Subject: Pick-and-place robot cell for our dealers

We build small automation equipment and sell it through dealers to packing firms and technical schools. They ask for a robot that arrives in its own cell, ready to roll into place. We expect to sell 300 a year.

The robot must cover a working circle 660 mm across, carry 5 kg, and hold against a further 100 N pulling down on the gripper. It should travel sideways at 0.7 m/s and make 25 picks a minute with 500 g parts, each moved 100 mm across with 25 mm up and down at both ends. Placing error should stay within 0.5 mm.

Parts come on our belt conveyor, 490 x 120 mm. The gripper must reach the whole belt and rise at least 60 mm above it anywhere. Our electric vacuum gripper is 63 mm across, 88 mm long with its cup, and has four M4 threads on a 50 mm circle. Other tools bolt to a 31 mm square with a 22 mm centring hole. We also need room for a small camera and lamps above the work.

The cell has 1.25 x 1.25 m of floor, passes a 2.2 m door, and weighs under 150 kg; the robot alone stays under 20 kg. It works indoors at 10 to 35 °C over open goods, so no oil or grease on slides or joints. Guard the sides and rear, leave the front open for loading, and put a stop button there. Our control cabinet supplies 48 V at 480 W, and 24 V.

A dealer's fitter must be able to change one axis with hand tools while the robot stays in the cell.

Works cost should be under €7,000 without the cabinet. We are machine builders with two assemblers, so nothing may need fitting or shimming by hand. There is €60,000 for tooling in all.

---

**What the circle, the belt and the load ask for**

1. *Loads.* Payload gives 5 × 9.81 = 49 N and the process force 100 N. Platform, gripper and half the rods add about 9 N, so 158 N acts downward.

2. *Cycle.* 25 picks a minute leave 2.4 s each. At 2 m/s² a 25 mm lift takes 2√(0.025/2) = 0.22 s and a 100 mm crossing 0.45 s. Four lifts and two crossings take 1.8 s, which leaves 0.6 s for gripping.

**Three sloping rails under a roof**

3. *Layout.* Three motorised slides hang from the roof at 120°, sloping 45° down and inward. Three rod pairs hold the platform level.
   - A gantry loses: it carries one axis on another, so a heavy bridge moves for every 500 g part.
   - A delta with upright rails loses too. Its joints must stand at least 330 + 48 = 378 mm from the centre, so a rod to the far rim spans 660 mm sideways. At a 60° lean that takes a 760 mm rod, and three columns surround the belt.
   - On the sloping rails the upper joints move in from 382 to 164 mm radius, and 615 mm rods are enough.

4. *Stroke.* Each carriage uses 309 mm of its 325.5 mm of free travel between the end housings. The carriage is 100 mm long, so the rail is 425.5 mm.

**Driving without a gearbox**

5. *Belt and motor.* A 14-tooth AT5 pulley moves 70 mm a turn, so 700 mm/s needs 600 rpm. A screw of 10 mm lead would need 4,200 rpm, too fast for a low-cost stepper. A 60 mm stepper gives 2 N·m running and 3.5 N·m holding; on the 11.14 mm pitch radius that is 180 N and 314 N. The cost aim decides for this motor, with neither reducer nor servo.

6. *Worst axis.* At the rim opposite a rail, that axis is pushed up its slope by up to 0.87 of the vertical load, less about 5 N for the carriage's own weight: 0.87 × 158 − 5 = 132 N. The joint stands 57 mm above the belt's line and the bearings are 71 mm apart, so at a friction of 0.2 the guides add about a third. That makes about 175 N of the 180 N. The other two axes are pulled down by only about 105 N, but their rods load the carriages sideways and unevenly, and friction brings them to an estimated 190 N when lifting. So both loads together can be held at the rim, but not lifted there. The 100 N alone needs an estimated 130 N, more than the 90 N of a motor with half the torque.

7. *Belt ends.* The belt returns through the rail. One end is screwed to the carriage; the other slides 8 mm in a track, drawn up by an M4 screw. It is set to 240 N, above the 314 / 2 = 157 N at which the slack run would go loose.

**Running dry over open goods**

8. *Guides.* Recirculating balls need grease, so slotted acetal liners run on round 10 mm guides of the hard-anodised rail. A housing carries an estimated 170 N at worst: 170 / (10 × 29) = 0.59 MPa.

9. *Rods and balls.* The rods are 12 x 1.5 aluminium tube. One buckles at π² × 69,000 × 696 / 615² = 1,250 N and sees about 80 N in compression. PET balls, 21.91 mm as turned, sit in acetal races bored to 22.00 mm. The rim asks for asin(330/615) = 32.5° of side tilt; the joints allow 36°.

**Going together without fitting**

10. *Dowels.* Rails, wedges, star, top frame, carriage plates and adapters are placed by dowel pairs. One dowel enters a round hole and the other a slot that points at it, so their spacing may scatter. Bushes and dowels bring motor and pulley shafts within about 0.15 mm.

11. *The rail's ends.* A wedge joins each rail to the 8 mm top frame, and one milled star joins the three lower ends. The wedge's tip screw has 0.6 mm of room each way, because the dowels, not the motor bracket, set its place.

**The cell round it**

12. *Plates and posts.* Four 80 mm slotted posts carry a 10 mm aluminium roof above a 10 mm aluminium table. The two plates weigh about 43 kg; in steel they would weigh 126 kg and break the mass limit.

13. *Cables.* The motors stand still, so their cables are fixed and go down the front posts. The gripper's lead hangs from a coiled cable in a tube in the star. Clip, rod tie and gland grip it, and it slides through none of them.

**Making it, 300 cells a year**

- Moulded: drive and idler housings, caps, belt guides, liners and rod eyes. With 3 to 12 of each per cell, 900 to 3,600 a year speak for six moulds; that they pay isn't shown yet. Walls are drafted, and thick places cored.
- Die cast: 12 zinc bearing housings per cell, with two slides for the bore.
- Milled from plate: brackets, carriage parts, wedges, star and platform. The paired dowel seats are cut in one set-up.
- Laser-cut: top frame, roof, table, toothed plates, guards and conveyor stands. The ABS skirts are routed, as a laser would draw toxic fumes from them.
- Sawn: rails, from an extruded section of their own, posts, legs, beams, rods, angles and toothed pulley bar.
- Turned: shafts, balls, spacers, cable guide and tool flange.
- Bought: motors, couplings, size 6900 sealed bearings, belts, switches, conveyor, gripper, camera, lamps, castors and stop box.

**Order of assembly and service**

1. Slide bearing housings with liners onto each rail; add end housings, shafts and belt.
2. Fit the carriage plate, tension the belt through the idler housing, then close the caps.
3. Add motor, switch, adapter and wedge.
4. Set the three axes on the star, then roof and top frame on the wedges. Plug in the motors.
5. Turn the balls into the eyes, press in the spacers, and screw the rods to adapters and platform.
6. Lift robot and roof, over 33 kg together, onto the posts with a hoist, as these end 1.93 m up; add the guards.
7. To change an axis, take off its two rods, its home switch and any cable ties. Reach its plugs and four wedge screws through the roof's windows, and its star screw, and the star's dowels once they can be drawn, from above the star, between the other two rails.

**Check against the brief**

- 660 mm circle: met for a full pick, with 2 mm to spare. The full circle exists only in a layer about 27 mm high, with the cup 56 to 83 mm above the belt, and a pick needs 25 mm. So at the rim the parts' tops must lie 56 to 58 mm above the belt. This comes from the short rails and stays open: the buyer must say whether goods at the rim can stand at that height. If not, rails and stroke must grow. The stroke starts 8 mm from the drive housing. Starting at 22 mm would leave a layer of 17 mm; each of the 14 mm between raises its top by 0.71 mm, which makes 17 + 14 × 0.71 = 27 mm.
- Whole belt reached, and 60 mm above it: met over the belt's flat run; at the worst corner the stroke would reach over 7 mm below the belt's surface, and the cup rises 89 mm at the worst end.
- 5 kg and 100 N: met; the 100 N has only to be held, and both together take at most 132 N of the 314 N holding force. Either load alone can also be moved. Both together can't be lifted at the rim: that needs an estimated 190 N, and the motor gives 180 N.
- 0.7 m/s sideways: met; no axis then needs more than about 0.8 of its 700 mm/s.
- 25 picks a minute: met on paper, to be tested.
- 0.5 mm: missed at the worst tolerances. Joint and guide play is estimated at 0.35 mm each way at the centre, 0.56 at the conveyor's end and 0.85 at the rim. Sprung liners and a spring across each rod pair must take up the play; what is left, and their friction, has to be tested.
- 48 V, 480 W: to be tested. Three axes at full force and speed deliver 3 × 180 × 0.7 = 378 W, which leaves 102 W for losses. At 24 V, conveyor and logic take up to 4 + 2.4 = 6.4 A of a planned 10 A; brakes and curtain come on top, and the cabinet's 24 V rating must be asked for.
- Floor: to be checked once the light curtain's distance is known. The cell is 1,100 mm square with the castors swung out, which leaves 1,250 − 1,100 = 150 mm for it.
- Door: met; about 1,965 mm high with cables.
- Mass: to be weighed; by estimate 136 kg in all, 16 kg for the robot. That leaves 14 kg for brakes, springs and light curtain, at most 4 kg of it on the robot.
- No oil or grease on slides or joints: met. Liner life is to be tested.
- 10 to 35 °C: to be tested. Heat opens the ball joints, by an estimated 0.02 mm over this range.
- Conveyor, gripper, 31 mm square, camera and lamps: met. The platform has the square and its 22 mm hole, a flange takes the gripper's four M4 screws on 50 mm, the camera hangs from the star and three lamps from the roof.
- Guards and stop button: button, sides and rear are met, the protection of the open front is missed. The side guards are whole sheets, as an opening of even 170 x 175 mm would let an arm through. The open front lets a hand reach the robot, so a light curtain must stop the robot there. Its distance follows from the stopping time, still to be measured, and may cost floor. Front angles and hook tape are ready for a panel.
- Axis change in the cell: missed as drawn. Every screw can be reached, but the dowels at star and top frame point 45° apart, so the rail's lower end must swing off the star before the wedge comes down. That swing needs 4 × 4 / 460 = 0.035 mm of play at the top frame's dowels, which have under 0.01 mm. The star's dowels must therefore draw out from above, and the change then be tested.
- No hand fitting: met for the dowelled pieces. The two bearing housings on each rail's second guide are tightened where the guide puts them.
- Cost and tooling: not costed. Before release, quotes must be held against the €7,000 a cell and the €60,000 for tooling. Plain steppers, dry liners and moulded joints serve the cost; six moulds, the casting die and the rail's extrusion die are the tooling.
- No brakes: without power, and with the windings shorted in the cabinet, 5 kg sinks at an estimated 10 mm/s. That saves cost and mass but can trap a hand, so each motor needs a spring-applied brake of at least 132 × 0.01114 = 1.5 N·m, with a hand release to free anyone caught. It makes the motor longer and shifts its plugs, so the roof's openings must follow.

The model below doesn't yet have the springs, light curtain, brakes and star dowels that draw out. No cell may be released without curtain and brakes, nor before the springs bring the 0.5 mm.

design.py (build123d, millimetres) builds the pieces and their assembly, and ends with product, the parts list, where each made piece names the folder of its shop programs. Its other words: bodies: what moves as one, the first standing still; joins: how the copies of a body hold; joints: a tree, each at 0 in the pose drawn; loops: pins that close a linkage; couples: gears, screws, belts and cables; cables: drawn only; order: each copy with the way it comes from, and how far; show: about six seconds of the product at work; yearly: how many are made in a year; spec: the ratings, loads, sizes and flows of such a product; drives: what moves each axis; tools: tool points with their payload. Part 1 of 3:

FILE: design.py
"""Three-axis linear delta robot with a 660 mm working circle, hung in its profile cell."""

import math
from typing import NamedTuple

from build123d import *


# ---------------------------------------------------------------- sizes
# An axis has x up its rail, y across it with the motor at -y, and z from the rail's back toward the carriage.
AXES, SLOPE = 3, 45
BACK, RAIL_SHIFT = 293, 3  # the rail's back and its middle, from the centre of the frame's underside
STROKE, HOME_ZONE, DRAWN_AT = 309, 8, 59  # travel; from the drive housing to its start and to the carriage
DRAFT = 0.5  # on moulded walls
PITCH = {3: 0.5, 4: 0.7, 5: 0.8, 6: 1.0, 8: 1.25}
CLEAR = {3: 3.4, 4: 4.5, 5: 5.5, 6: 6.6, 8: 9.0}
COUNTERBORE = {4: 8.0, 5: 9.5, 6: 10.5}
SINK = 2.24  # head over thread of an ISO 10642 screw
DRILL_POINT = 0.3  # length over diameter, at 118 degrees
DOWEL, SMALL_DOWEL, LONG_DOWEL = (4, 10), (3, 10), (4, 20)  # ISO 2338 m6, in holes reamed H7
DOWEL_OUT, DOWEL_ROOM, DOWEL_LEAD = 4, 0.5, 0.3  # stands out of its seat; room under it; lead-in
DOWEL_SHIFT, DOWEL_PLAY = 0.5, 0.02  # a second dowel's room in its slot: each way along it, and across it
EDGE_BREAK = 0.4  # on the laser-cut edges of top frame, roof and table

RAIL_L, RAIL_W, RAIL_SIDE, RAIL_DECK = 425.5, 40, 19.5, 25
GUIDE_D, GUIDE_Y, GUIDE_Z, GUIDE_NECK = 10, 20, 29.5, 4
GUIDE_PLAY, HARD_COAT = 0.1, 0.05  # in a liner, over the coat; half of the coat grows outward
GUIDE_STOCK, GUIDE_RELIEF = 0.3, 0.3  # the die leaves stock where the liners bear, and falls back beside the neck
SLOT_MOUTH, SLOT_LIP, SLOT_W, SLOT_DEEP, SIDE_SLOT_Z = 5.2, 2, 8.4, 7.6, 9  # T-slots for M5 nuts
RAIL_NUT = (16, 8, 5)
DUCT_W, DUCT_Z = 22, (9, 22.5)  # the belt's way back
RAIL_DOWELS = [(195, 8.5), (207, -8.5)]  # in its back, over the wedge; the same turned round over the star

END_L, END_W, END_H, END_EDGE = 52, 74, 44, 1.5
END_WALL, END_FLOOR, CAP_T, CAP_PLAY, CAP_SINK = 3, 4, 3.5, 0.15, 9.1
TIE_Y, TIE_Z, TIE_BOSS = 31, 16, 9
INSERT_D, INSERT_L, INSERT_FLANGE, BOSS_CORE = 5.6, 8, (8, 1.5), 4.3  # knurled M4 inserts, moulded in on the rail's side
BUSH_D, BUSH_BORE, BUSH_L, BUSH_PLAY = 6, 4.3, 12, 0.2  # dowel bushes round two of the tie screws
BUSH_SHIFT = 0.3  # the second bush's room each way in its oval seat, for the housing's shrinkage
LIMITER_D, LIMITER_BORE, LIMITER_FLANGE, LIMITER_PLAY = 8, 5.3, (12, 1), 0.2  # steel sleeves under the rail's screws
SADDLE_T, TONGUE_T, TONGUE_W, NOTCH_W = 3.4, 3, 16, 11.5
WINDOW_W, WINDOW_H, WINDOW_Z, SPIGOT = 19, 5.4, 10.6, 3
DRIVER_W, DRIVER_TOP = 5, 17.8  # the way of a 3 mm driver to the tension screw
BEARING_BORE, BEARING_D, BEARING_W, BEARING_Y = 10, 22, 6, 26  # size 6900
SHAFT_D, SHAFT_OUT, SLIP, PRESS = 12, 50, 0.03, 0.01
KEY_W, KEY_L, KEY_SEAT, KEYWAY_TO = 4, 14, 3.5, 7.8  # DIN 6885
BELT_PITCH, BELT_W, BELT_BACK, BELT_TOOTH, BELT_CORD, TOOTH_TIP, TOOTH_ROOT = 5, 16, 1.5, 1.2, 0.61, 2.5, 3.5  # AT5
TEETH, PULLEY_W, PULLEY_LEAD, TOOTH_PLAY = 14, 17, 0.6, 0.15
GUIDE_FLANGE, GUIDE_SLEEVE, GUIDE_T, FLOAT = 26, 15.4, 1.8, 0.2
LEAD = TEETH * BELT_PITCH
PITCH_R = LEAD / (2 * math.pi)
PULLEY_R = PITCH_R - BELT_CORD
PULLEY_X, PULLEY_Z = (RAIL_L + END_L) / 2, END_H / 2
MOUTH_X = END_L / 2 - CAP_T  # where a housing meets its cap
SPIGOT_Z = DUCT_Z[1] - PULLEY_Z - CAP_PLAY - SPIGOT / 2
TIES = [(y, z) for y in (-TIE_Y, TIE_Y) for z in (-TIE_Z, TIE_Z)]
BUSHED = [(-TIE_Y, -TIE_Z), (TIE_Y, TIE_Z)]

BRACKET_T, BRACKET_OUT, BRACKET_RELIEF, BRACKET_SCREW_Z, BRACKET_SCREW_X = 17, 72, 3, 12, 35.5
BRACKET_EDGE = 1
BRACKET_DOWELS = [(39.5, -18.5), (39.5, 18.5)]  # from the motor's axis
MOTOR_PLATE_T, MOTOR_W, MOTOR_L, MOTOR_FLANGE, MOTOR_RECESS, MOTOR_HOOD, HOOD_RAMP = 10, 60, 116, 5, 10.5, 30, 12
MOTOR_HOLES, MOTOR_PILOT, MOTOR_SHAFT, MOTOR_SHAFT_L = 47.14, 38.1, 8, 20.6  # NEMA 24
SOCKET_X, SOCKET_BACK, SOCKET_H, SOCKET_NUT, PLUG_D, PLUG_H, PLUG_L = 12, 13, 13, 17, 14, 24, 32  # M12
COUPLING_D, HUB_L, JAW_L, COUPLING_Y, HUB_SCREW_R = 30, 11, 12, 39, 9.5

CARRIAGE_L, CARRIAGE_W, CARRIAGE_T, CARRIAGE_Z = 100, 73, 6, 39
SLIDER_L, SLIDER_HOLES, SLIDER_HOLE_Y, SLIDER_WALL, SLIDER_GAP = 29, 16, 30, 8, 6
LINER_D, LINER_BORE, LINER_GAP, RING_D, RING_L = 12, 10.05, 5, 13, 1.2
GATE_SUNK = 0.6  # the flat on a liner's rings, under their rim
GUIDE_R = (LINER_BORE - GUIDE_PLAY - HARD_COAT) / 2  # as milled
SLIDER_X = (CARRIAGE_L - SLIDER_L) / 2
CLAMP_X, CLAMP_HEAD, CLAMP_L, CLAMP_TAIL, ANCHOR_L = 2.5, 15, 30, 18, 45.5
BELT_CUT = 4 * PULLEY_X + LEAD - 2 * CLAMP_X  # its ends lie flush with clamp and tensioner, so the gap is the take-up
CLAMP_W, CLAMP_T, CLAMP_H, GRIP_W, GRIP_T, BELT_SQUEEZE = 31, 4.8, 8, 28, 5, 0.15
CLAMP_SCREW, ANCHOR_SCREWS, ANCHOR_POCKET = (12.5, 11), (30, 42), (10.5, 3.2)
TRACK_W, TRACK_DEEP, TRACK_PLAY = 9, 3, 0.1  # under the carriage plate, for the ribs of clamp and tensioner
SCORE_Y, SCORE_W, SCORE_DEEP = 20, 1, 0.5
PLATE_T, PLATE_WINDOW, FOOT_HOLE_Y = 10, 11, 12.5
PLATE_SPARES = [(30, 0), (30, 12.5), (30, -12.5), (20, 9.5), (20, -9.5), (20, 19.5), (20, -19.5)]
ADAPTER_DOWELS = [(30, 12.5), (-30, -12.5)]  # through carriage plate, adapter plate and adapter
ADAPTER_W, ADAPTER_FOOT, ADAPTER_SWEEP, NOSE_R, JOINT_Z = 46, 9, 25, 6, 90
CORNER_X = SLIDER_X + SLIDER_HOLES / 2
INNER_X = SLIDER_X - SLIDER_HOLES / 2
ADAPTER_Z = CARRIAGE_Z + CARRIAGE_T + PLATE_T
CLAMP_Z = CARRIAGE_Z + TRACK_DEEP - CLAMP_H
CARRIAGE_X = (RAIL_L - CARRIAGE_L) / 2 - DRAWN_AT

ROD_L, ROD_PAIR, ROD_D, ROD_WALL = 615, 84, 12, 1.5
EYE_D, EYE_W, EYE_EDGE, EYE_NECK, EYE_NECK_W = 34, 12, 2.5, 22, 14
EYE_MOUTH, EYE_LEAD, EYE_CORE, LOADER_PLAY = 21.2, 23.5, 21.6, 0.3  # lips, lead-in, hole as moulded, room in the loading slot
EYE_POCKET, EYE_POCKET_R, EYE_WEB = ((7.5, 12), (13.5, 3.6), (22, 3.6)), 0.8, 2.4  # cores the neck out
EYE_SLITS, EYE_SLIT_R, EYE_SLIT_W, EYE_SLIT_ARC, EYE_SLIT_PITCH = 4, 13.6, 1.4, 52, 64  # core the ring out from both cheeks
SHANK_L, SHANK_CORE, SHANK_PLAY = 24, 4.4, 0.2
CRIMPS, CRIMP_W, CRIMP_DEEP = (8, 16), 3, 0.4
BALL_D, BALL_W, BALL_BORE = 22, 14, 9
BALL_SWELL, BALL_PLAY = 0.02, 0.07  # what its sleeve adds to the ball; the play that is left at 20 C
SEAT_R, BALL_R = BALL_D / 2, (BALL_D - BALL_SWELL - BALL_PLAY) / 2  # race as bored, ball as turned
SPACER_AF, SPACER_HEX, SPACER_D, SPACER_BORE = 11, 7, 10.8, 6.1
SLEEVE_D, SLEEVE_L, SLEEVE_LEAD, BALL_LEAD = BALL_BORE + 0.03, BALL_W, 0.2, 0.3  # pressed into the ball
JOINT_WASHER = (6.4, 12, 1.6)  # ISO 7089
SPACER_L = (ROD_PAIR - ADAPTER_W - BALL_W) / 2
PLATFORM_R, PLATFORM_SWEEP, PLATFORM_HOLE, PLATFORM_SQUARE = 48, 33, 22, 31  # NEMA 17 face
PLATFORM_SLOT_R, PLATFORM_SLOT = 31, (28, 6)
TOOL_D, TOOL_H, FLANGE_T, FLANGE_PILOT, TOOL_PCD, CUP_D, CUP_H = 63, 65, 9, 3, 50, 15, 23
TOOL_NECK, TOOL_LIGHT, TOOL_VENTS, TOOL_VENT = (58, 9), (64.5, 20), 24, (2.5, 6)  # across, and how far down; wide, high
GLAND_TURN, GLAND_DROP, GLAND_AF, GLAND_L = 135, 7, 11, 13  # behind the tool

FRAME_T, FRAME_SIDE, FRAME_TIP, FRAME_STRIP, FRAME_CORNER = 8, 221, 401, 46, 5
FRAME_HOLES, FRAME_HUNG, FRAME_NOTCH = (-245, -147, -49, 49, 147, 245), (-245, -49, 49, 245), (302, 14)
WEDGE_W = RAIL_W - 1  # it passes the switch holder on the rail's side
WEDGE_H, WEDGE_FROM, WEDGE_LIP, WEDGE_LIP_H, WEDGE_SCREW_X = 50, 190, 10, 7, 201
WEDGE_SEAT, WEDGE_TIP_SEAT, WEDGE_TIP_BORE = 43, 7, 10
BRACKET_FLOAT = 0.6  # the motor bracket's room each way, round the wedge's tip screw and at its lip
WEDGE_SCREWS = [(r, y) for r in (359, 389) for y in (-10, 10)]
WEDGE_DOWELS = [(374, -12), (374, 12)]
STAR_DROP, STAR_T, STAR_ARM, STAR_TIP, STAR_SWEEP, STAR_HOLE, STAR_SCREW_X, STAR_SEAT = 333.5, 35, 41, 78, 50, 34, -200, 9
STAR_LEAD = 1.5  # the cable hole's chamfer
TOOL_CABLE, CABLE_SQUEEZE, CLIP_AT, CLIP_T = 4.5, 0.3, (27, -9), 1.5
COIL_D, COIL_TOP, JOINER_L, JOINER_TAIL = 17, 14, 38, 16
SHEATH_L, SHEATH_BORE, SHEATH_LIP, SHEATH_MOUTH, SHEATH_PRESS, SHEATH_PLAY = 92, 20, 6, 2, 0.05, 0.4  # round the coil
HOLDER_LEG, HOLDER_T, HOLDER_L, HOLDER_Z = 20, 3, 30, -5
SWITCH_X, SWITCH_Y, SWITCH_L, SWITCH_GAP, HOLDER_SCREW_X = 203, 32, 40, 1, 188
BRACKET_X = PULLEY_X + END_L / 2
TIE_AT, TIE_W, TIE_T, PLUG_TURNS = 330, 4.8, 1.2, (180, 180, 225)
TIE_EYE = (ROD_D + TOOL_CABLE) / 2 + TIE_T
CAMERA_FOOT_X, CAMERA_X, CAMERA_DROP = -24.5, -168, 22

TABLE_Z, TABLE_W, DECK_T = 850, 1000, 10
POST_W, POST_L, POST_AT, ROOF_W = 80, 1080, 360, 800
ROOF_WINDOW_R, ROOF_WINDOW = 377, (54, 38)
PLUG_GAP_FROM, PLUG_GAP_TO, PLUG_GAP_Y = 315, (410, 392, 410), (140, 215)  # the roof is cut away over each motor's plugs
BEAM_W, LEG_AT = 40, 470
CASTOR_H, LOW_BEAM_Z = 140, 185
GROOVE_MOUTH, GROOVE_LIP, GROOVE_W, GROOVE_DEEP, PORT_D = 8.2, 4, 20, 12.5, 6.75  # 40 series, slot 8
TABLE_SCREW_AT, SKIRT_T, SKIRT_SCREW_Z = 300, 4, (260, 740)
GUARD_T, GUARD_AT, GUARD_W, GUARD_H = 6, 492, 980, 1090
ANGLE_LEG, ANGLE_T, ANGLE_HOLE, ANGLES_AT, FRONT_ANGLE_X, TOP_ANGLE_Z = 25, 5, 15, (-440, -160, 160, 440), 475, 1050
SKIRT_HOLE, GUARD_HOLE = 11, 7  # room for the panels to grow with heat
SKIRT_WASHER, GUARD_WASHER = (8.4, 24, 2), (5.3, 15, 1.2)  # ISO 7093
ROOF_WASHER = (8.4, 16, 1.6)  # ISO 7089
GROMMET_HOLE, GROMMET_BORE, WIRE_HOLE, WIRE_BORE, GROMMET_RIB = 30, 26, 10, 6.5, 0.4
MOUNT_W, MOUNT_H, MOUNT_BORE, MOUNTS = 16, 6, 5.5, [(0, -130), (0, 60), (2, -30), (2, 60)]  # axis, place on its rail's back
SPOT_MOUNTS, SPOT_WIRE = [(57, 312), (275, 262)], (305, 255)  # the spot lamp's cable runs under the roof, and passes it here
POST_MOUNT_W, POST_MOUNT_AT = 25, (-363, 60)  # on the left front post: across, and over the table
LAMPS, LAMP_D, LAMP_T, SPOT_AT = [(208, -214), (-319, 52)], 98, 7, (-5, 320)
STIRRUP_T = 3
CONVEYOR_X, CONVEYOR_Y, CONVEYOR_Z, CONVEYOR_W, CONVEYOR_R, CARTON_X = (-207, 245), -62, 944, 120, 18, 62
STAND_X, STAND_W, STAND_H, STAND_FOOT, STAND_T, STAND_BEND = 88, 49, 104, 26, 3, 4
STAND_PITCH, STAND_ROW, STAND_HOLE_Y, STAND_SPARES = 22, 12, 19, (32, 56)
STOP_AT, STOP_TURN, BOX_AT, BOX_SIZE, BOX_SCREW_Y = (-322, -452), -18, (-200, -340), (110, 170, 50), 95
STOP_FEET, STOP_INSERT = [(-15, 18), (15, 18)], 9  # M4 inserts in the box's underside
STOP_LID_SCREWS, STOP_BUTTON_Z, STOP_COLLAR = [(-20, 10), (20, 62)], 34, (31, 9)
ROOF_Z = TABLE_Z + POST_L
HUNG_Z = ROOF_Z - FRAME_T
LEG_L = TABLE_Z - DECK_T - CASTOR_H
BEAM_L = 2 * LEG_AT - BEAM_W
BEAM_ZS = (LOW_BEAM_Z, TABLE_Z - DECK_T - BEAM_W / 2)
DUCTS = [(-POST_AT, -POST_AT), (POST_AT, -POST_AT)]  # the front posts carry the cables
MOTOR_RISER, TABLE_RISER = (352, 100), (-425, -385)
RISER_R = 300  # the tool's and the camera's cables pass the roof here

SIDES = (-1, 1)
TURNS = [360 / AXES * k for k in range(AXES)]
SIN = math.sin(math.radians(SLOPE))
UP, DOWN = (0, 0, 1), (0, 0, -1)
ON_BASE, HANGING = (Align.CENTER, Align.CENTER, Align.MIN), (Align.CENTER, Align.CENTER, Align.MAX)
CORNER = (Align.MIN, Align.MIN, Align.MIN)


# ---------------------------------------------------------------- features
class Bore(NamedTuple):
    """A hole from its mouth inward: plain, tapped (d is the thread), counterbored, countersunk, or reamed as deep as fit."""

    at: tuple
    way: tuple
    d: float
    depth: float
    thread: float = 0
    seat: tuple = ()
    sink: float = 0
    fit: float = 0

    @property
    def drill(self):
        return round(self.d - PITCH[self.d], 2) if self.thread else self.d

    @property
    def blind(self):
        return 0 < self.thread + self.fit < self.depth


def bore(holes):
    for hole in holes:
        with Locations(Plane(hole.at, z_dir=hole.way)):
            Cylinder(hole.drill / 2, hole.depth, align=ON_BASE, mode=Mode.SUBTRACT)
            if hole.thread:
                Cylinder(hole.d / 2, hole.thread, align=ON_BASE, mode=Mode.SUBTRACT)
            if hole.seat:
                Cylinder(hole.seat[0] / 2, hole.seat[1], align=ON_BASE, mode=Mode.SUBTRACT)
            if hole.sink:
                Cone(hole.sink / 2, 0, hole.sink / 2, align=ON_BASE, mode=Mode.SUBTRACT)
            if hole.fit and hole.blind:
                with Locations((0, 0, hole.depth)):
                    Cone(hole.d / 2, 0, DRILL_POINT * hole.d, align=ON_BASE, mode=Mode.SUBTRACT)


def dowel_hole(at, way, d, deep, blind=True):
    """Reamed H7, with a lead-in, for a dowel that goes in so deep."""
    fit = deep + DOWEL_ROOM * blind
    return Bore(at, way, d, fit + 0.5 * blind, sink=d + 2 * DOWEL_LEAD, fit=fit)


class Slot(NamedTuple):
    """The seat of a pair's second dowel, from its mouth inward. It points at the first, so their distance may scatter."""

    at: tuple
    way: tuple
    toward: tuple
    wide: float
    depth: float
    shift: float = DOWEL_SHIFT
    lead: float = DOWEL_LEAD

    @property
    def mouth(self):
        return Plane(self.at, x_dir=Vector(self.toward) - Vector(self.at), z_dir=self.way)


def slot_room(slot):
    with BuildPart() as room:
        with BuildSketch(slot.mouth):
            SlotCenterToCenter(2 * slot.shift, slot.wide)
        extrude(amount=slot.depth)
        if slot.lead:
            with BuildSketch(slot.mouth):
                SlotCenterToCenter(2 * slot.shift, slot.wide + 2 * slot.lead)
            extrude(amount=2 * slot.lead, taper=45)
    return room.part


def dowel_pair(first, second, way, d, deep, blind=True):
    """A reamed hole that places the piece, and a slot that keeps it from turning."""
    hole = dowel_hole(first, way, d, deep, blind)
    return hole, Slot(second, way, first, d + DOWEL_PLAY, hole.fit)


def turned(angle, x, y):
    return tuple(Vector(x, y).rotate(Axis.Z, angle))[:2]


def lean(length, angle=DRAFT):
    return length * math.tan(math.radians(angle))


def outline(points):
    """A face within these corners, whichever way round they run."""
    face = Face(Wire.make_polygon(points))
    return face if face.normal_at().Z > 0 else -face


def lathe(points):
    """The half section (radius, z) of a round piece, in the plane XZ."""
    return Plane.XZ * outline(points)


def star_outline(arm, tip, sweep):
    with BuildSketch() as star:
        with PolarLocations(0, AXES):
            Rectangle(tip, arm, align=(Align.MIN, Align.CENTER))
        fillet(star.vertices().sort_by_distance((0, 0, 0))[:AXES], sweep)
    return star.sketch


# ---------------------------------------------------------------- rail and ends
def guide_land(stock):
    """The three quarters of the guide at +y that its liners bear on."""
    with BuildSketch() as land:
        with Locations((GUIDE_Y, GUIDE_Z)):
            Circle(GUIDE_R + stock)
        with Locations((GUIDE_Y + GUIDE_RELIEF, GUIDE_Z + GUIDE_RELIEF)):
            Rectangle(GUIDE_D, GUIDE_D, align=(Align.MAX, Align.MAX), mode=Mode.SUBTRACT)
    return land.sketch


def rail_section(stock=0):
    neck = GUIDE_NECK / 2 / SIN
    slot = [(0, -SLOT_MOUTH / 2), (SLOT_LIP, -SLOT_MOUTH / 2), (SLOT_LIP, -SLOT_W / 2), (SLOT_DEEP, -SLOT_W / 2)]
    slot += [(deep, -across) for deep, across in reversed(slot)]
    waist = GUIDE_Y - GUIDE_D / 2
    half = [(RAIL_W / 2, 0), (RAIL_W / 2, RAIL_SIDE), (waist, RAIL_SIDE), (waist, GUIDE_Z - GUIDE_D / 2 - neck),
            (GUIDE_Y, GUIDE_Z - neck), (GUIDE_Y - neck, GUIDE_Z), (GUIDE_Y - neck - GUIDE_Z + RAIL_DECK, RAIL_DECK)]
    with BuildSketch() as section:
        add(outline(half + [(-y, z) for y, z in reversed(half)]))
        add(guide_land(stock))
        mirror(about=Plane.YZ)
        with Locations(*[(side * GUIDE_Y, GUIDE_Z) for side in SIDES]):
            Circle(GUIDE_R - GUIDE_RELIEF)
            Circle((5 - PITCH[5]) / 2, mode=Mode.SUBTRACT)
        with Locations((0, sum(DUCT_Z) / 2)):
            RectangleRounded(DUCT_W, DUCT_Z[1] - DUCT_Z[0], 1, mode=Mode.SUBTRACT)
        with Locations(Rot(0, 0, 90), Pos(-RAIL_W / 2, SIDE_SLOT_Z), Pos(RAIL_W / 2, SIDE_SLOT_Z) * Rot(0, 0, 180)):
            add(outline(slot), mode=Mode.SUBTRACT)
    return section.sketch


RAIL_BORES = [Bore((end * RAIL_L / 2, side * GUIDE_Y, GUIDE_Z), (-end, 0, 0), 5, 19, thread=15) for end in SIDES for side in SIDES]
RAIL_DOWEL_HOLES, RAIL_SLOTS = zip(*[dowel_pair(*[(end * x, end * y, 0) for x, y in RAIL_DOWELS], UP, DOWEL[0], DOWEL_OUT)
                                     for end in SIDES])


def make_rail():
    """Its guides are milled to 9.90 (0.02 each way in height, 0.05 in width) and measure 9.95 over their hard coat."""
    with BuildPart() as rail:
        extrude(Plane.YZ * rail_section(), RAIL_L / 2, both=True)
        bore([*RAIL_BORES, *RAIL_DOWEL_HOLES])
        add([slot_room(slot) for slot in RAIL_SLOTS], mode=Mode.SUBTRACT)
    return rail.part


def housing_room():
    """The inside of an end housing, from its mouth to its floor."""
    with BuildPart() as room:
        with BuildSketch(Plane.YZ.offset(MOUTH_X)):
            RectangleRounded(END_W - 2 * END_WALL, END_H - 2 * END_WALL, 1.5)
        extrude(amount=END_FLOOR + CAP_T - END_L, taper=DRAFT)
        fillet(room.faces().sort_by(Axis.X)[0].edges(), 0.8)
    return room.part


def shaft_notch(past=1):
    """The drive shaft drops in through this notch."""
    wide = NOTCH_W / 2 + lean(END_L / 2, 3)
    with BuildPart() as notch:
        with BuildSketch(Plane.XZ.offset(END_W / 2 - END_WALL - 1)):
            Circle(NOTCH_W / 2)
            add(outline([(0, -NOTCH_W / 2), (END_L / 2, -wide), (END_L / 2, wide), (0, NOTCH_W / 2)]))
        extrude(amount=END_WALL + 1 + past)
    return notch.part


def end_housing(notched):
    """A cup about the pulley's axis, open away from the rail. The belt pulls the bearings into its saddles."""
    floor = END_FLOOR - END_L / 2
    middle = BEARING_Y + BEARING_W / 2
    with BuildPart() as housing:
        with BuildSketch(Plane.YZ.offset(MOUTH_X)):
            RectangleRounded(END_W, END_H, END_EDGE)
        extrude(amount=CAP_T - END_L, taper=DRAFT)
        add(housing_room(), mode=Mode.SUBTRACT)
        with BuildSketch(Plane.YZ.offset(floor)):  # saddles
            with Locations((middle, 0), (-middle, 0)):
                Rectangle(SADDLE_T + 2 * lean(-floor), 2 * TIE_Z)
        extrude(amount=-floor, taper=DRAFT)
        with BuildSketch(Plane.YZ.offset(floor)):  # shoulders for the outer rings
            with Locations((middle + 3, 0), (-middle - 3, 0)):
                Rectangle(6, 2.6)
        extrude(amount=-floor - BEARING_D / 2 + 3, taper=DRAFT)
        with Locations(*[Plane((floor, y, z), z_dir=(1, 0, 0)) for y, z in TIES]):
            Cone(TIE_BOSS / 2 + lean(MOUTH_X - floor), TIE_BOSS / 2, MOUTH_X - floor, align=ON_BASE)
        with Locations(Plane.XZ):
            Cylinder(BEARING_D / 2, 2 * (BEARING_Y + BEARING_W + FLOAT), mode=Mode.SUBTRACT)
        with Locations(*[Plane((-END_L / 2, y, z), z_dir=(1, 0, 0)) for y, z in TIES]):
            Cylinder(INSERT_D / 2, INSERT_L, align=ON_BASE, mode=Mode.SUBTRACT)
        cored = END_L - CAP_T - INSERT_L
        with Locations(*[Plane((INSERT_L - END_L / 2, y, z), z_dir=(1, 0, 0)) for y, z in TIES]):
            Cone(BOSS_CORE / 2, BOSS_CORE / 2 + lean(cored), cored, align=ON_BASE, mode=Mode.SUBTRACT)
        if notched:  # a round and an oval seat for the bushes that centre the motor's bracket
            first, second = [(MOUTH_X, y, z) for y, z in BUSHED]
            deep = BUSH_L - DOWEL_OUT - CAP_T + DOWEL_ROOM
            bore([Bore(first, (-1, 0, 0), BUSH_D, deep)])
            add(slot_room(Slot(second, (-1, 0, 0), first, BUSH_D, deep, BUSH_SHIFT, lead=0)), mode=Mode.SUBTRACT)
        with BuildSketch(Plane.YZ.offset(-END_L / 2)):  # spigot in the rail's duct
            with Locations((0, SPIGOT_Z)):
                RectangleRounded(DUCT_W - 2 * CAP_PLAY, SPIGOT, 1)
        extrude(amount=-SPIGOT, taper=3)
        with BuildSketch(Plane.YZ.offset(floor)):
            with Locations((0, WINDOW_Z), (0, -WINDOW_Z)):
                RectangleRounded(WINDOW_W, WINDOW_H, 1)
            with Locations(*[(side * GUIDE_Y, GUIDE_Z - PULLEY_Z) for side in SIDES]):
                Circle((LIMITER_D + LIMITER_PLAY) / 2)
            if not notched:
                with Locations((0, WINDOW_Z)):
                    RectangleRounded(DRIVER_W, DRIVER_TOP - WINDOW_Z, 1, align=(Align.CENTER, Align.MIN))
        extrude(amount=-END_FLOOR, taper=1, mode=Mode.SUBTRACT)
        if notched:
            add(shaft_notch(), mode=Mode.SUBTRACT)
    return housing.part


def make_drive_housing():
    return end_housing(notched=True)


def make_idler_housing():
    return end_housing(notched=False)


def make_housing_cap():
    """Closes an end housing; two ribs centre it, and its tongues keep the bearings in their saddles."""
    middle = BEARING_Y + BEARING_W / 2
    with BuildPart() as cap:
        with BuildSketch(Plane.YZ.offset(MOUTH_X)):
            RectangleRounded(END_W, END_H, END_EDGE)
        extrude(amount=CAP_T, taper=1)
        with BuildSketch(Plane.YZ.offset(MOUTH_X)):
            with Locations(*[(0, side * (END_H / 2 - END_WALL - CAP_PLAY - 1)) for side in SIDES]):
                Rectangle(2 * TIE_Y - TIE_BOSS - 2, 2)
        extrude(amount=-2.5, taper=4)
        with BuildSketch(Plane.YZ.offset(MOUTH_X)):
            with Locations((middle, 0), (-middle, 0)):
                Rectangle(TONGUE_T, TONGUE_W)
        extrude(amount=5 - MOUTH_X, taper=1)
        with Locations(Plane.XZ):
            Cylinder(BEARING_D / 2, END_W, mode=Mode.SUBTRACT)
        bore([Bore((END_L / 2, *tie), (-1, 0, 0), BUSH_D + BUSH_PLAY if tie in BUSHED else CLEAR[4], CAP_T, sink=CAP_SINK) for tie in TIES])
    return cap.part


def shaft_profile(out):
    """The body between the bearings, their seats, and on the drive shaft the end for the coupling."""
    body, seat, end = (SHAFT_D - SLIP) / 2, (BEARING_BORE + PRESS) / 2, BEARING_Y + BEARING_W
    half = [(body, BEARING_Y - 0.3), (body - 0.3, BEARING_Y), (seat, BEARING_Y), (seat, end - 0.5), (seat - 0.5, end)]
    tip = (BEARING_BORE - SLIP) / 2
    upper = half[:3] + [(seat, end), (tip, end + 0.5), (tip, out - 0.5), (tip - 0.5, out)] if out else half
    return [(r, -z) for r, z in reversed(half)] + upper


def pulley_shaft(out):
    points = shaft_profile(out)
    with BuildPart() as shaft:
        revolve(lathe([(0, points[0][1]), *points, (0, points[-1][1])]), Axis.Z)
        with BuildSketch(Plane.YZ.offset(KEY_SEAT)):
            SlotOverall(KEY_L, KEY_W, rotation=90)
        extrude(amount=KEY_W, mode=Mode.SUBTRACT)
    return shaft.part


def make_drive_shaft():
    return pulley_shaft(SHAFT_OUT)


def make_idler_shaft():
    return pulley_shaft(0)


def pulley_section():
    root, tip, deep = TOOTH_ROOT / 2 + TOOTH_PLAY, TOOTH_TIP / 2 + TOOTH_PLAY, PULLEY_R - BELT_TOOTH - TOOTH_PLAY
    with BuildSketch() as section:
        Circle(PULLEY_R)
        with PolarLocations(0, TEETH):
            add(outline([(deep, -tip), (PULLEY_R, -root), (PULLEY_R, root), (deep, tip)]), mode=Mode.SUBTRACT)
    return section.sketch


def make_pulley():
    with BuildPart() as pulley:
        extrude(pulley_section(), PULLEY_W / 2, both=True)
        bore([Bore((0, 0, end * PULLEY_W / 2), (0, 0, -end), SHAFT_D, PULLEY_W, sink=SHAFT_D + PULLEY_LEAD) for end in SIDES])
        Box(KEYWAY_TO, KEY_W, PULLEY_W, align=(Align.MIN, Align.CENTER, Align.CENTER), mode=Mode.SUBTRACT)
    return pulley.part


def make_belt_guide():
    """A flange beside the pulley, with a sleeve that reaches the bearing's inner ring."""
    long, hole, sleeve = BEARING_Y - PULLEY_W / 2 - FLOAT, (SHAFT_D + FLOAT) / 2, GUIDE_SLEEVE / 2
    with BuildPart() as guide:
        revolve(lathe([(hole + lean(long), 0), (GUIDE_FLANGE / 2, 0), (GUIDE_FLANGE / 2 - 0.1, GUIDE_T), (sleeve + 0.8, GUIDE_T),
                       (sleeve + lean(long), GUIDE_T + 0.7), (sleeve, long - 1.2), (hole + 0.7, long), (hole, long)]), Axis.Z)
    return guide.part


BRACKET_BORES = [*[Bore((BRACKET_T, y, z), (-1, 0, 0), CLEAR[4], BRACKET_T, seat=(COUNTERBORE[4], 4.5)) for y, z in TIES],
                 *[Bore((BRACKET_SCREW_X - END_L / 2, -BRACKET_OUT, side * BRACKET_SCREW_Z), (0, 1, 0), 5, 17, thread=14)
                   for side in SIDES],
                 Bore((BRACKET_T / 2, 0, -END_H / 2), UP, 5, 15, thread=12),
                 *[dowel_hole((0, y, z), (1, 0, 0), BUSH_D, DOWEL_OUT) for y, z in BUSHED],
                 *[dowel_hole((x - END_L / 2, -BRACKET_OUT, z), (0, 1, 0), SMALL_DOWEL[0], SMALL_DOWEL[1] - DOWEL_OUT)
                   for x, z in BRACKET_DOWELS]]


def make_motor_bracket():
    """Two bushes centre it on the drive housing and two dowels centre the motor's plate on it: the shafts meet within 0.15."""
    with BuildPart() as bracket:
        with Locations((0, -BRACKET_OUT, -END_H / 2)):
            Box(BRACKET_T, BRACKET_OUT + END_W / 2, END_H, align=CORNER)
            Box(BRACKET_RELIEF, BRACKET_OUT - END_W / 2, END_H, align=CORNER, mode=Mode.SUBTRACT)
        chamfer(bracket.edges().filter_by(Axis.Y).group_by(Axis.X)[-1], BRACKET_EDGE)
        bore(BRACKET_BORES)
    return bracket.part


MOTOR_SCREWS = [(x * MOTOR_HOLES / 2, MOTOR_HOLES / 2) for x in SIDES]
HOOD_SCREWS = [(x, -y) for x, y in MOTOR_SCREWS]  # under the hood: they go from the plate into the tapped flange
HOOD_SEAT, PLATE_SCREW_SEAT = 4.5, 5.5
MOTOR_PLATE_HOLE, MOTOR_PLATE_SLOT = dowel_pair(*[(x, y, 0) for x, y in BRACKET_DOWELS], UP, SMALL_DOWEL[0], DOWEL_OUT)
MOTOR_PLATE_BORES = [*[Bore((x, y, 0), UP, 4, MOTOR_PLATE_T, thread=MOTOR_PLATE_T) for x, y in MOTOR_SCREWS],
                     *[Bore((x, y, 0), UP, CLEAR[4], MOTOR_PLATE_T, seat=(COUNTERBORE[4], HOOD_SEAT)) for x, y in HOOD_SCREWS],
                     *[Bore((BRACKET_SCREW_X, side * BRACKET_SCREW_Z, MOTOR_PLATE_T), DOWN, CLEAR[5], MOTOR_PLATE_T,
                            seat=(COUNTERBORE[5], PLATE_SCREW_SEAT)) for side in SIDES],
                     MOTOR_PLATE_HOLE]
PILOT_BORE, PILOT_LEAD = MOTOR_PILOT + 0.05, 0.4


def make_motor_plate():
    with BuildPart() as plate:
        with Locations((-MOTOR_W / 2, -MOTOR_W / 2)):
            Box((MOTOR_W + END_L) / 2 + BRACKET_T, MOTOR_W, MOTOR_PLATE_T, align=CORNER)
        bore([Bore((0, 0, MOTOR_PLATE_T), DOWN, PILOT_BORE, MOTOR_PLATE_T, sink=PILOT_BORE + 2 * PILOT_LEAD), *MOTOR_PLATE_BORES])
        add(slot_room(MOTOR_PLATE_SLOT), mode=Mode.SUBTRACT)
    return plate.part


HOLDER_MIDDLE = (SWITCH_X + HOLDER_SCREW_X) / 2
HOLDER_BORES = [Bore((HOLDER_MIDDLE - SWITCH_X, SWITCH_Y - RAIL_W / 2, 0), UP, 8.2, HOLDER_T),
                Bore((HOLDER_MIDDLE - HOLDER_SCREW_X, 0, SIDE_SLOT_Z - HOLDER_Z), (0, 1, 0), CLEAR[5], HOLDER_T)]


def angle_piece(leg, wall, length, holes):
    with BuildPart() as angle:
        extrude(Plane.YZ * outline([(0, 0), (leg, 0), (leg, wall), (wall, wall), (wall, leg), (0, leg)]), length / 2, both=True)
        bore(holes)
    return angle.part


def make_switch_holder():
    return angle_piece(HOLDER_LEG, HOLDER_T, HOLDER_L, HOLDER_BORES)


# ---------------------------------------------------------------- carriage
SLIDER_OUT, SLIDER_TOP = CARRIAGE_W / 2 - GUIDE_Y, CARRIAGE_Z - GUIDE_Z
SLIDER_H = SLIDER_TOP + SLIDER_WALL
SLIDER_ROOF = 3  # over the cored pocket
SLIDER_BORES = [Bore((side * SLIDER_HOLES / 2, SLIDER_HOLE_Y - GUIDE_Y, SLIDER_TOP), DOWN, 6, SLIDER_H, thread=SLIDER_H) for side in SIDES]
SLIDER_DOWEL_HOLE = dowel_hole((0, SLIDER_HOLE_Y - GUIDE_Y, SLIDER_TOP), DOWN, SMALL_DOWEL[0], SLIDER_ROOF, blind=False)


def slider_block():
    """A bearing housing about its bore, before bore, gap and holes."""
    high, lip = SLIDER_H, -2.8
    with BuildPart() as block:
        with BuildSketch(Plane.YZ):
            add(outline([(-SLIDER_WALL, SLIDER_TOP), (-SLIDER_WALL + lean(SLIDER_TOP - lip, 1), lip), (lip - 0.2, lip), (lip, -SLIDER_WALL),
                         (SLIDER_OUT - lean(high, 1), -SLIDER_WALL), (SLIDER_OUT, SLIDER_TOP)]))
        extrude(amount=SLIDER_L / 2, both=True)
        for z, less in ((-SLIDER_WALL, 0), (SLIDER_TOP - SLIDER_ROOF, lean(high - SLIDER_ROOF, 2))):  # cored between the screws
            with BuildSketch(Plane.XY.offset(z)):
                with Locations((0, SLIDER_HOLE_Y - GUIDE_Y + 1)):
                    RectangleRounded(6 - 2 * less, 6.4 - 2 * less, 1.5 - less)
        loft(mode=Mode.SUBTRACT)
    return block.part


def slider_gap():
    """The opening for the rail's neck, and the grooves for the liner's rings."""
    with BuildPart() as gap:
        for way in SIDES:
            for x in (0, SLIDER_L / 2):
                with BuildSketch(Plane.YZ.offset(way * x)):
                    Rectangle(SLIDER_WALL + 2, SLIDER_GAP + 2 * lean(x, 1), rotation=225, align=(Align.MIN, Align.CENTER))
            loft()
            with Locations(Plane((way * SLIDER_L / 2, 0, 0), z_dir=(-way, 0, 0))):
                Cone(RING_D / 2 + 0.25, RING_D / 2 + 0.15, RING_L + 0.1, align=ON_BASE)
    return gap.part


def make_bearing_housing():
    with BuildPart() as housing:
        add(slider_block())
        add(slider_gap(), mode=Mode.SUBTRACT)
        with Locations(Plane.YZ):
            Cylinder(LINER_D / 2, SLIDER_L, mode=Mode.SUBTRACT)
        bore([*SLIDER_BORES, SLIDER_DOWEL_HOLE])
    return housing.part


def make_liner():
    """A slotted sleeve of bearing polymer; the ring at each end snaps into its housing's groove.
    Reamed H7 after moulding, it has 0.10 of play on its coated guide, 0.05 to 0.17 at the limits, and 0.01 less at 50 C."""
    end, wall = SLIDER_L / 2, LINER_D / 2
    half = [(wall, end - RING_L), (RING_D / 2, end - RING_L), (RING_D / 2, end - 0.7), (wall, end), (LINER_BORE / 2, end)]
    with BuildPart() as liner:
        revolve(lathe(half + [(r, -z) for r, z in reversed(half)]), Axis.Z)
        Box(RING_D, LINER_GAP, SLIDER_L, align=(Align.MIN, Align.CENTER, Align.CENTER), mode=Mode.SUBTRACT)
        # A flat sinks the gate's stub clear of the housing; both rings have it, so either end goes in first
        with Locations(*[(GATE_SUNK - RING_D / 2, 0, side * (end - RING_L / 2)) for side in SIDES]):
            Box(2 * GATE_SUNK, RING_D, RING_L, align=(Align.MAX, Align.CENTER, Align.CENTER), mode=Mode.SUBTRACT)
    return liner.part


CORNERS = [(a * CORNER_X, b * SLIDER_HOLE_Y) for a in SIDES for b in SIDES]
INNERS = [(a * INNER_X, b * SLIDER_HOLE_Y) for a in SIDES for b in SIDES]
FEET = [(a * CORNER_X, b * FOOT_HOLE_Y) for a in SIDES for b in SIDES]
# The two housings on one guide are dowelled and square the carriage to the rail; the other two are tightened where their guide puts them.
SLIDER_DOWELS = [(end * SLIDER_X, -SLIDER_HOLE_Y) for end in SIDES]
CARRIAGE_HOLE, CARRIAGE_SLOT = dowel_pair(*[(x, y, CARRIAGE_T) for x, y in ADAPTER_DOWELS], DOWN, LONG_DOWEL[0], CARRIAGE_T, blind=False)
CARRIAGE_BORES = [*[Bore((x, y, CARRIAGE_T), DOWN, CLEAR[6], CARRIAGE_T) for x, y in CORNERS + INNERS],
                  *[Bore((x, 0, CARRIAGE_T), DOWN, CLEAR[5], CARRIAGE_T) for x in ANCHOR_SCREWS],
                  *[dowel_hole((x, y, CARRIAGE_T), DOWN, SMALL_DOWEL[0], CARRIAGE_T, blind=False) for x, y in SLIDER_DOWELS],
                  CARRIAGE_HOLE]


def make_carriage_plate():
    with BuildPart() as plate:
        Box(CARRIAGE_L, CARRIAGE_W, CARRIAGE_T, align=ON_BASE)
        bore(CARRIAGE_BORES)
        add(slot_room(CARRIAGE_SLOT), mode=Mode.SUBTRACT)
        Box(CARRIAGE_L, TRACK_W, TRACK_DEEP, align=ON_BASE, mode=Mode.SUBTRACT)
        with Locations((0, SCORE_Y, CARRIAGE_T), (0, -SCORE_Y, CARRIAGE_T)):
            Box(CARRIAGE_L, SCORE_W, SCORE_DEEP, align=HANGING, mode=Mode.SUBTRACT)
    return plate.part


def clamp_outline(wide, long=CLAMP_L):
    """Wide between the bearing housings, narrow beside them."""
    half = [(CLAMP_X, wide / 2), (CLAMP_X + CLAMP_HEAD, wide / 2), (CLAMP_X + CLAMP_HEAD, CLAMP_TAIL / 2), (CLAMP_X + long, CLAMP_TAIL / 2)]
    with BuildSketch() as tee:
        add(outline(half + [(x, -y) for x, y in reversed(half)]))
        fillet(tee.vertices().group_by(Axis.X)[1].sort_by_distance((0, 0, 0))[:2], 3.5)
    return tee.sketch


RIB_W, TENSION_Z = TRACK_W - TRACK_PLAY, CLAMP_H / 2
CLAMP_SCREWS = [(CLAMP_SCREW[0], side * CLAMP_SCREW[1]) for side in SIDES]
JAW_BORES = [Bore((x, y, CLAMP_T), DOWN, CLEAR[3], CLAMP_T, sink=3 * SINK + 0.4) for x, y in CLAMP_SCREWS]
CLAMP_BORES = [*JAW_BORES, *[Bore((x, 0, CLAMP_H), DOWN, 5, CLAMP_H, thread=CLAMP_H) for x in ANCHOR_SCREWS],
               Bore((CLAMP_X, 0, TENSION_Z), (1, 0, 0), 4, 20, thread=17)]
TENSIONER_BORES = [*JAW_BORES, Bore((CLAMP_X + CLAMP_L, 0, TENSION_Z), (-1, 0, 0), CLEAR[4], CLAMP_L)]
GRIP_BORES = [Bore((x, y, 0), DOWN, 3, GRIP_T, thread=GRIP_T) for x, y in CLAMP_SCREWS]


def ribbed_jaw(long, holes):
    """Lies on the back of a belt's end, with its rib in the carriage plate's track."""
    with BuildPart() as jaw:
        extrude(clamp_outline(CLAMP_W, long), CLAMP_T)
        with Locations((CLAMP_X, 0)):
            Box(long, RIB_W, CLAMP_H, align=(Align.MIN, Align.CENTER, Align.MIN))
        bore(holes)
    return jaw.part

def make_belt_clamp():
    """Holds the belt's upper end. Two M5 screws at 3 N m keep it on the carriage with about 1,000 N; the drive pulls with 314 N at most."""
    return ribbed_jaw(ANCHOR_L, CLAMP_BORES)


def make_belt_tensioner():
    """Holds the belt's lower end, and slides 8 mm in the track: an M4 screw along the belt draws it toward the clamp.
    One and a quarter turns from taut stretch the belt by 0.9 mm, to 240 N. The screw is turned from the carriage's lower end;
    the belt's pull, never under 80 N, and a locking patch on its thread keep it set."""
    return ribbed_jaw(CLAMP_L, TENSIONER_BORES)


GRIP_GROOVES = [BELT_PITCH * n for n in range(1, CLAMP_L // BELT_PITCH + 1)]
GRIP_GROOVE, GRIP_DEEP = TOOTH_ROOT + 0.1, BELT_TOOTH + 0.1


def make_toothed_plate():
    with BuildPart() as plate:
        extrude(clamp_outline(GRIP_W), -GRIP_T)
        bore(GRIP_BORES)
        with Locations(*[(x, 0) for x in GRIP_GROOVES]):
            Box(GRIP_GROOVE, GRIP_W, GRIP_DEEP, align=HANGING, mode=Mode.SUBTRACT)
    return plate.part


PLATE_BORES = [*[Bore((x, y, PLATE_T), DOWN, CLEAR[6], PLATE_T, seat=(COUNTERBORE[6], 6)) for x, y in CORNERS],
               *[Bore((x, y, PLATE_T), DOWN, PLATE_WINDOW, PLATE_T) for x, y in INNERS],
               *[Bore((x, y, PLATE_T), DOWN, 5, PLATE_T, thread=PLATE_T) for x, y in FEET],
               *[Bore((end * x, y, PLATE_T), DOWN, 4, PLATE_T, thread=PLATE_T) for end in SIDES for x, y in PLATE_SPARES
                 if (end * x, y) not in ADAPTER_DOWELS],
               *[dowel_hole((x, y, PLATE_T), DOWN, LONG_DOWEL[0], PLATE_T, blind=False) for x, y in ADAPTER_DOWELS]]


def make_adapter_plate():
    with BuildPart() as plate:
        Box(CARRIAGE_L, CARRIAGE_W, PLATE_T, align=ON_BASE)
        bore(PLATE_BORES)
        bore([Bore((x, 0, 0), UP, *ANCHOR_POCKET) for x in ANCHOR_SCREWS])
    return plate.part


def adapter_section():
    with BuildSketch() as section:
        Rectangle(CARRIAGE_L, ADAPTER_FOOT, align=(Align.CENTER, Align.MIN))
        Rectangle(2 * NOSE_R, JOINT_Z - ADAPTER_Z, align=(Align.CENTER, Align.MIN))
        fillet(section.vertices().group_by(Axis.Y)[1].sort_by_distance((0, 0, 0))[:2], ADAPTER_SWEEP)
        with Locations((0, JOINT_Z - ADAPTER_Z)):
            Circle(NOSE_R)
    return section.sketch


def joint_bores(x, z, angle=0):
    return [Bore((*turned(angle, x, side * ADAPTER_W / 2), z), (*turned(angle, 0, -side), 0), 6, 18, thread=14.5) for side in SIDES]


FOOT_SEAT, FOOT_DOWEL = 5, (LONG_DOWEL[1] - PLATE_T) / 2
FOOT_HOLE, FOOT_SLOT = dowel_pair(*[(x, y, 0) for x, y in ADAPTER_DOWELS], UP, LONG_DOWEL[0], FOOT_DOWEL)
ADAPTER_BORES = [*[Bore((x, y, ADAPTER_FOOT), DOWN, CLEAR[5], ADAPTER_FOOT, seat=(COUNTERBORE[5], FOOT_SEAT)) for x, y in FEET],
                 FOOT_HOLE, *joint_bores(0, JOINT_Z - ADAPTER_Z)]


def make_adapter():
    with BuildPart() as adapter:
        extrude(Plane.XZ * adapter_section(), ADAPTER_W / 2, both=True)
        bore(ADAPTER_BORES)
        add(slot_room(FOOT_SLOT), mode=Mode.SUBTRACT)
    return adapter.part


# ---------------------------------------------------------------- rods and platform
def crimped(radius, start, way=1, under=0):
    """Corners of the grooves that are pressed into a rod's end, along one of its walls, or on a shank that lies under it."""
    rim = CRIMP_W / 2 - CRIMP_W / 4 * under / CRIMP_DEEP
    steps = ((-rim, under), (-CRIMP_W / 4, CRIMP_DEEP), (CRIMP_W / 4, CRIMP_DEEP), (rim, under))
    return [(radius - deep, start + way * (at + along)) for at in CRIMPS for along, deep in steps]


TUBE_L = ROD_L - 2 * EYE_NECK


def make_rod():
    walls = [[(r, 0), *crimped(r, 0), *reversed(crimped(r, TUBE_L, -1)), (r, TUBE_L)] for r in (ROD_D / 2, ROD_D / 2 - ROD_WALL)]
    with BuildPart() as rod:
        revolve(lathe(walls[0] + walls[1][::-1]), Axis.Z)
    return rod.part


def shank_core():
    """Keeps the eye's neck and shank thin-walled."""
    long = EYE_NECK + SHANK_L - BALL_D / 2 - 3
    with BuildPart() as core:
        with Locations(Plane((EYE_NECK + SHANK_L, 0, 0), z_dir=(-1, 0, 0))):
            Cone(SHANK_CORE / 2 + lean(long), SHANK_CORE / 2, long, align=ON_BASE)
    return core.part


RACE = math.sqrt(SEAT_R**2 - (EYE_MOUTH / 2) ** 2)


def eye_opening():
    """The hole as moulded: a lead-in from each cheek to its lip, and a slight barrel between the lips."""
    half = [(EYE_CORE / 2, 1), (EYE_MOUTH / 2, RACE), (EYE_LEAD / 2, EYE_W / 2), (0, EYE_W / 2)]
    return lathe([*[(r, -z) for r, z in reversed(half)], *half])


def eye_moulding():
    tube = ROD_D / 2 - ROD_WALL
    shank = tube - SHANK_PLAY / 2
    with BuildPart() as eye:
        with BuildSketch():
            with BuildLine():
                touch = math.degrees(math.atan2(EYE_NECK_W / 2, EYE_NECK) + math.acos(EYE_D / 2 / math.hypot(EYE_NECK, EYE_NECK_W / 2)))
                ring = CenterArc((0, 0), EYE_D / 2, touch, 360 - 2 * touch)
                Polyline(ring @ 1, (EYE_NECK, -EYE_NECK_W / 2), (EYE_NECK, EYE_NECK_W / 2), ring @ 0)
            make_face()
        extrude(amount=EYE_W / 2, both=True, taper=2)
        rims = eye.edges().group_by(Axis.Z)
        fillet([edge for edge in rims[0] + rims[-1] if edge.center().X < EYE_NECK - 1], EYE_EDGE)
        end = EYE_NECK + SHANK_L
        stem = [(0, EYE_NECK - 1), (shank, EYE_NECK - 1), *crimped(tube, EYE_NECK, under=SHANK_PLAY / 2), (shank, end - 1),
                (shank - 0.5, end), (0, end)]
        revolve(outline([(x, r) for r, x in stem]), Axis.X)
        add(shank_core(), mode=Mode.SUBTRACT)
        revolve(eye_opening(), Axis.Z, mode=Mode.SUBTRACT)
        with BuildSketch():  # loading slot in the inner lip, across the rod's line
            Circle((BALL_D + LOADER_PLAY) / 2)
            Rectangle(BALL_W + LOADER_PLAY, EYE_D, mode=Mode.INTERSECT)
        extrude(amount=-EYE_W / 2, taper=-1, mode=Mode.SUBTRACT)
        for way in SIDES:
            with BuildSketch(Plane.XY.offset(way * EYE_W / 2)) as pockets:
                Polygon(*EYE_POCKET, align=None)
                fillet(pockets.vertices(), EYE_POCKET_R)
                mirror(about=Plane.XZ)
                for n in range(EYE_SLITS):
                    middle = 180 + (n - (EYE_SLITS - 1) / 2) * EYE_SLIT_PITCH
                    with BuildLine(mode=Mode.PRIVATE):
                        arc = CenterArc((0, 0), EYE_SLIT_R, middle - EYE_SLIT_ARC / 2, EYE_SLIT_ARC)
                    SlotArc(arc, EYE_SLIT_W)
            extrude(amount=way * (EYE_WEB - EYE_W) / 2, taper=1, mode=Mode.SUBTRACT)
    return eye.part


def make_rod_eye():
    """The ball goes on edge into a bored spherical race and is turned flat; its spacer keeps it so. The rod is crimped on the shank.
    The eye is unfilled acetal, so that boring lays no fibres open. It outgrows the PET ball by 0.0009 a kelvin, so heat opens the joint:
    the pressed ball has 0.05 of play at 0 C, 0.07 at 20 C and 0.11 at 50 C, each within 0.033."""
    with BuildPart() as eye:
        add(eye_moulding())
        Sphere(SEAT_R, mode=Mode.SUBTRACT)
    return eye.part


def make_ball():
    with BuildPart() as ball:
        Sphere(BALL_R)
        Cylinder(BALL_D, BALL_W, mode=Mode.INTERSECT)
        bore([Bore((0, 0, -BALL_W / 2), UP, BALL_BORE, BALL_W, sink=BALL_BORE + 2 * BALL_LEAD)])
    return ball.part


SPACER_TIP = SPACER_L + SLEEVE_L
SPACER_PROFILE = [(SLEEVE_D / 2 - SLEEVE_LEAD, SPACER_TIP), (SLEEVE_D / 2, SPACER_TIP - SLEEVE_LEAD), (SLEEVE_D / 2, SPACER_L),
                  (SPACER_D / 2, SPACER_L), (SPACER_D / 2, SPACER_HEX)]


def make_joint_spacer():
    """Its sleeve is pressed through the ball and takes the screw's force; the ball lies between its shoulder and a washer."""
    with BuildPart() as spacer:
        with BuildSketch():
            RegularPolygon(SPACER_AF / 2, 6, major_radius=False)
        extrude(amount=SPACER_HEX)
        revolve(lathe([(0, SPACER_TIP), *SPACER_PROFILE, (0, SPACER_HEX)]), Axis.Z)
        Cylinder(SPACER_BORE / 2, SPACER_TIP, align=ON_BASE, mode=Mode.SUBTRACT)
    return spacer.part


TOOL_SQUARE = [(x * PLATFORM_SQUARE / 2, y * PLATFORM_SQUARE / 2) for x in SIDES for y in SIDES]
TOOL_RING = [turned(90 * n, TOOL_PCD / 2, 0) for n in range(4)]
PLATFORM_BORES = [*[Bore((x, y, NOSE_R), DOWN, CLEAR[3], 2 * NOSE_R) for x, y in TOOL_SQUARE],
                  *[hole for angle in TURNS for hole in joint_bores(PLATFORM_R, 0, angle)]]


def make_platform():
    with BuildPart() as platform:
        extrude(star_outline(ADAPTER_W, PLATFORM_R, PLATFORM_SWEEP), NOSE_R, both=True)
        with PolarLocations(PLATFORM_R, AXES):
            Cylinder(NOSE_R, ADAPTER_W, rotation=(90, 0, 0))
        with BuildSketch():
            Circle(PLATFORM_HOLE / 2)
            with PolarLocations(PLATFORM_SLOT_R, AXES):
                SlotOverall(*PLATFORM_SLOT, rotation=90)
        extrude(amount=NOSE_R, both=True, mode=Mode.SUBTRACT)
        bore(PLATFORM_BORES)
    return platform.part


FLANGE_BORES = [*[Bore((x, y, 0), DOWN, 3, FLANGE_T, thread=FLANGE_T) for x, y in TOOL_SQUARE],
                *[Bore((x, y, 0), DOWN, CLEAR[4], FLANGE_T, sink=4 * SINK + 0.4) for x, y in TOOL_RING]]
FLANGE_PROFILE = [(PLATFORM_HOLE / 2 - 0.55, FLANGE_PILOT), (PLATFORM_HOLE / 2 - 0.05, FLANGE_PILOT - 0.5), (PLATFORM_HOLE / 2 - 0.05, 0),
                  (TOOL_D / 2 - 0.5, 0), (TOOL_D / 2, -0.5), (TOOL_D / 2, -FLANGE_T)]


def make_tool_flange():
    with BuildPart() as flange:
        revolve(lathe([(0, FLANGE_PILOT), *FLANGE_PROFILE, (0, -FLANGE_T)]), Axis.Z)
        bore(FLANGE_BORES)
    return flange.part


# ---------------------------------------------------------------- top frame, wedges, star
def along_sides(spots, reach=FRAME_SIDE - FRAME_STRIP / 2):
    return [turned(angle + 60, reach, spot) for angle in TURNS for spot in spots]


FRAME_SINKS = [Bore((*turned(angle, r, y), FRAME_T), DOWN, CLEAR[6], FRAME_T, sink=6 * SINK + 0.4)
               for angle in TURNS for r, y in WEDGE_SCREWS]


def frame_outline():
    with BuildSketch() as frame:
        RegularPolygon(2 * FRAME_SIDE, AXES)
        RegularPolygon(2 * FRAME_TIP, AXES, rotation=60, mode=Mode.INTERSECT)
        RegularPolygon(2 * (FRAME_SIDE - FRAME_STRIP), AXES, mode=Mode.SUBTRACT)
        fillet(frame.vertices(), FRAME_CORNER)
        with Locations(*[Rot(0, 0, angle + 60) * Pos(FRAME_SIDE, side * FRAME_NOTCH[0]) for angle in TURNS for side in SIDES]):
            SlotOverall(2 * FRAME_NOTCH[1], CLEAR[6], mode=Mode.SUBTRACT)
    return frame.sketch


FRAME_DOWELS = [turned(angle, r, y) for angle in TURNS for r, y in WEDGE_DOWELS]
FRAME_DOWEL_HOLES, FRAME_SLOTS = zip(*[dowel_pair((*first, 0), (*second, 0), UP, DOWEL[0], DOWEL_OUT)
                                       for first, second in zip(FRAME_DOWELS[::2], FRAME_DOWELS[1::2])])
FRAME_BORES = [*[Bore((x, y, FRAME_T), DOWN, CLEAR[5], FRAME_T) for x, y in along_sides(FRAME_HOLES)], *FRAME_SINKS]
# The notches beside the two left wedges take hanging screws too.
CORNER_HUNG = [turned(angle - 60 * side, FRAME_SIDE - FRAME_NOTCH[1] + CLEAR[6] / 2, side * FRAME_NOTCH[0])
               for angle in TURNS[1:] for side in SIDES]


def make_top_frame():
    with BuildPart() as frame:
        extrude(frame_outline(), FRAME_T)
        chamfer(frame.faces().filter_by(Plane.XY).edges(), EDGE_BREAK)
        bore([*FRAME_BORES, *FRAME_DOWEL_HOLES])
        add([slot_room(slot) for slot in FRAME_SLOTS], mode=Mode.SUBTRACT)
    return frame.part


WEDGE_APEX = BACK - RAIL_SHIFT  # where the frame's underside meets the plane of the rail's back
WEDGE_TIP_X, WEDGE_HOOK = BRACKET_X + BRACKET_T / 2, BRACKET_X + BRACKET_T + BRACKET_FLOAT


def wedge_section():
    tip = WEDGE_HOOK + WEDGE_LIP
    return outline([(WEDGE_FROM, 0), (WEDGE_FROM, -WEDGE_H), (WEDGE_APEX - WEDGE_H, -WEDGE_H), (tip, tip - WEDGE_APEX),
                    (tip, WEDGE_LIP_H), (WEDGE_HOOK, WEDGE_LIP_H), (WEDGE_HOOK, 0)])


WEDGE_BORES = [Bore((WEDGE_SCREW_X, 0, -WEDGE_H), UP, CLEAR[5], WEDGE_H, seat=(COUNTERBORE[5], WEDGE_H - WEDGE_SEAT)),
               Bore((WEDGE_TIP_X, 0, -25), UP, 5 + 2 * BRACKET_FLOAT, 25, seat=(WEDGE_TIP_BORE, 25 - WEDGE_TIP_SEAT))]
WEDGE_BORES += [dowel_hole((x, y, 0), DOWN, DOWEL[0], DOWEL[1] - DOWEL_OUT) for x, y in RAIL_DOWELS]
WEDGE_TOP_BORES = [*[Bore((r * SIN - RAIL_SHIFT, y, r * SIN - BACK), (-SIN, 0, SIN), 6, 18, thread=15) for r, y in WEDGE_SCREWS],
                   *[dowel_hole((r * SIN - RAIL_SHIFT, y, r * SIN - BACK), (-SIN, 0, SIN), DOWEL[0], DOWEL[1] - DOWEL_OUT)
                     for r, y in WEDGE_DOWELS]]


def make_wedge():
    """In the frame of its axis. Two dowels place it on the rail and two under the top frame; the lip hooks over the motor bracket."""
    with BuildPart() as wedge:
        extrude(Plane.XZ * wedge_section(), WEDGE_W / 2, both=True)
        bore(WEDGE_BORES + WEDGE_TOP_BORES)
    return wedge.part


STAR_EDGE = BACK / SIN - STAR_DROP  # where the plane of a rail's back meets the star's top
STAR_DEEP = 26


def star_point(angle, x, y, deep):
    """A point so deep under the back of the rail on that arm."""
    return (*turned(angle, (x + RAIL_SHIFT + BACK - deep) * SIN, -y), (x + RAIL_SHIFT - BACK + deep) * SIN + STAR_DROP)
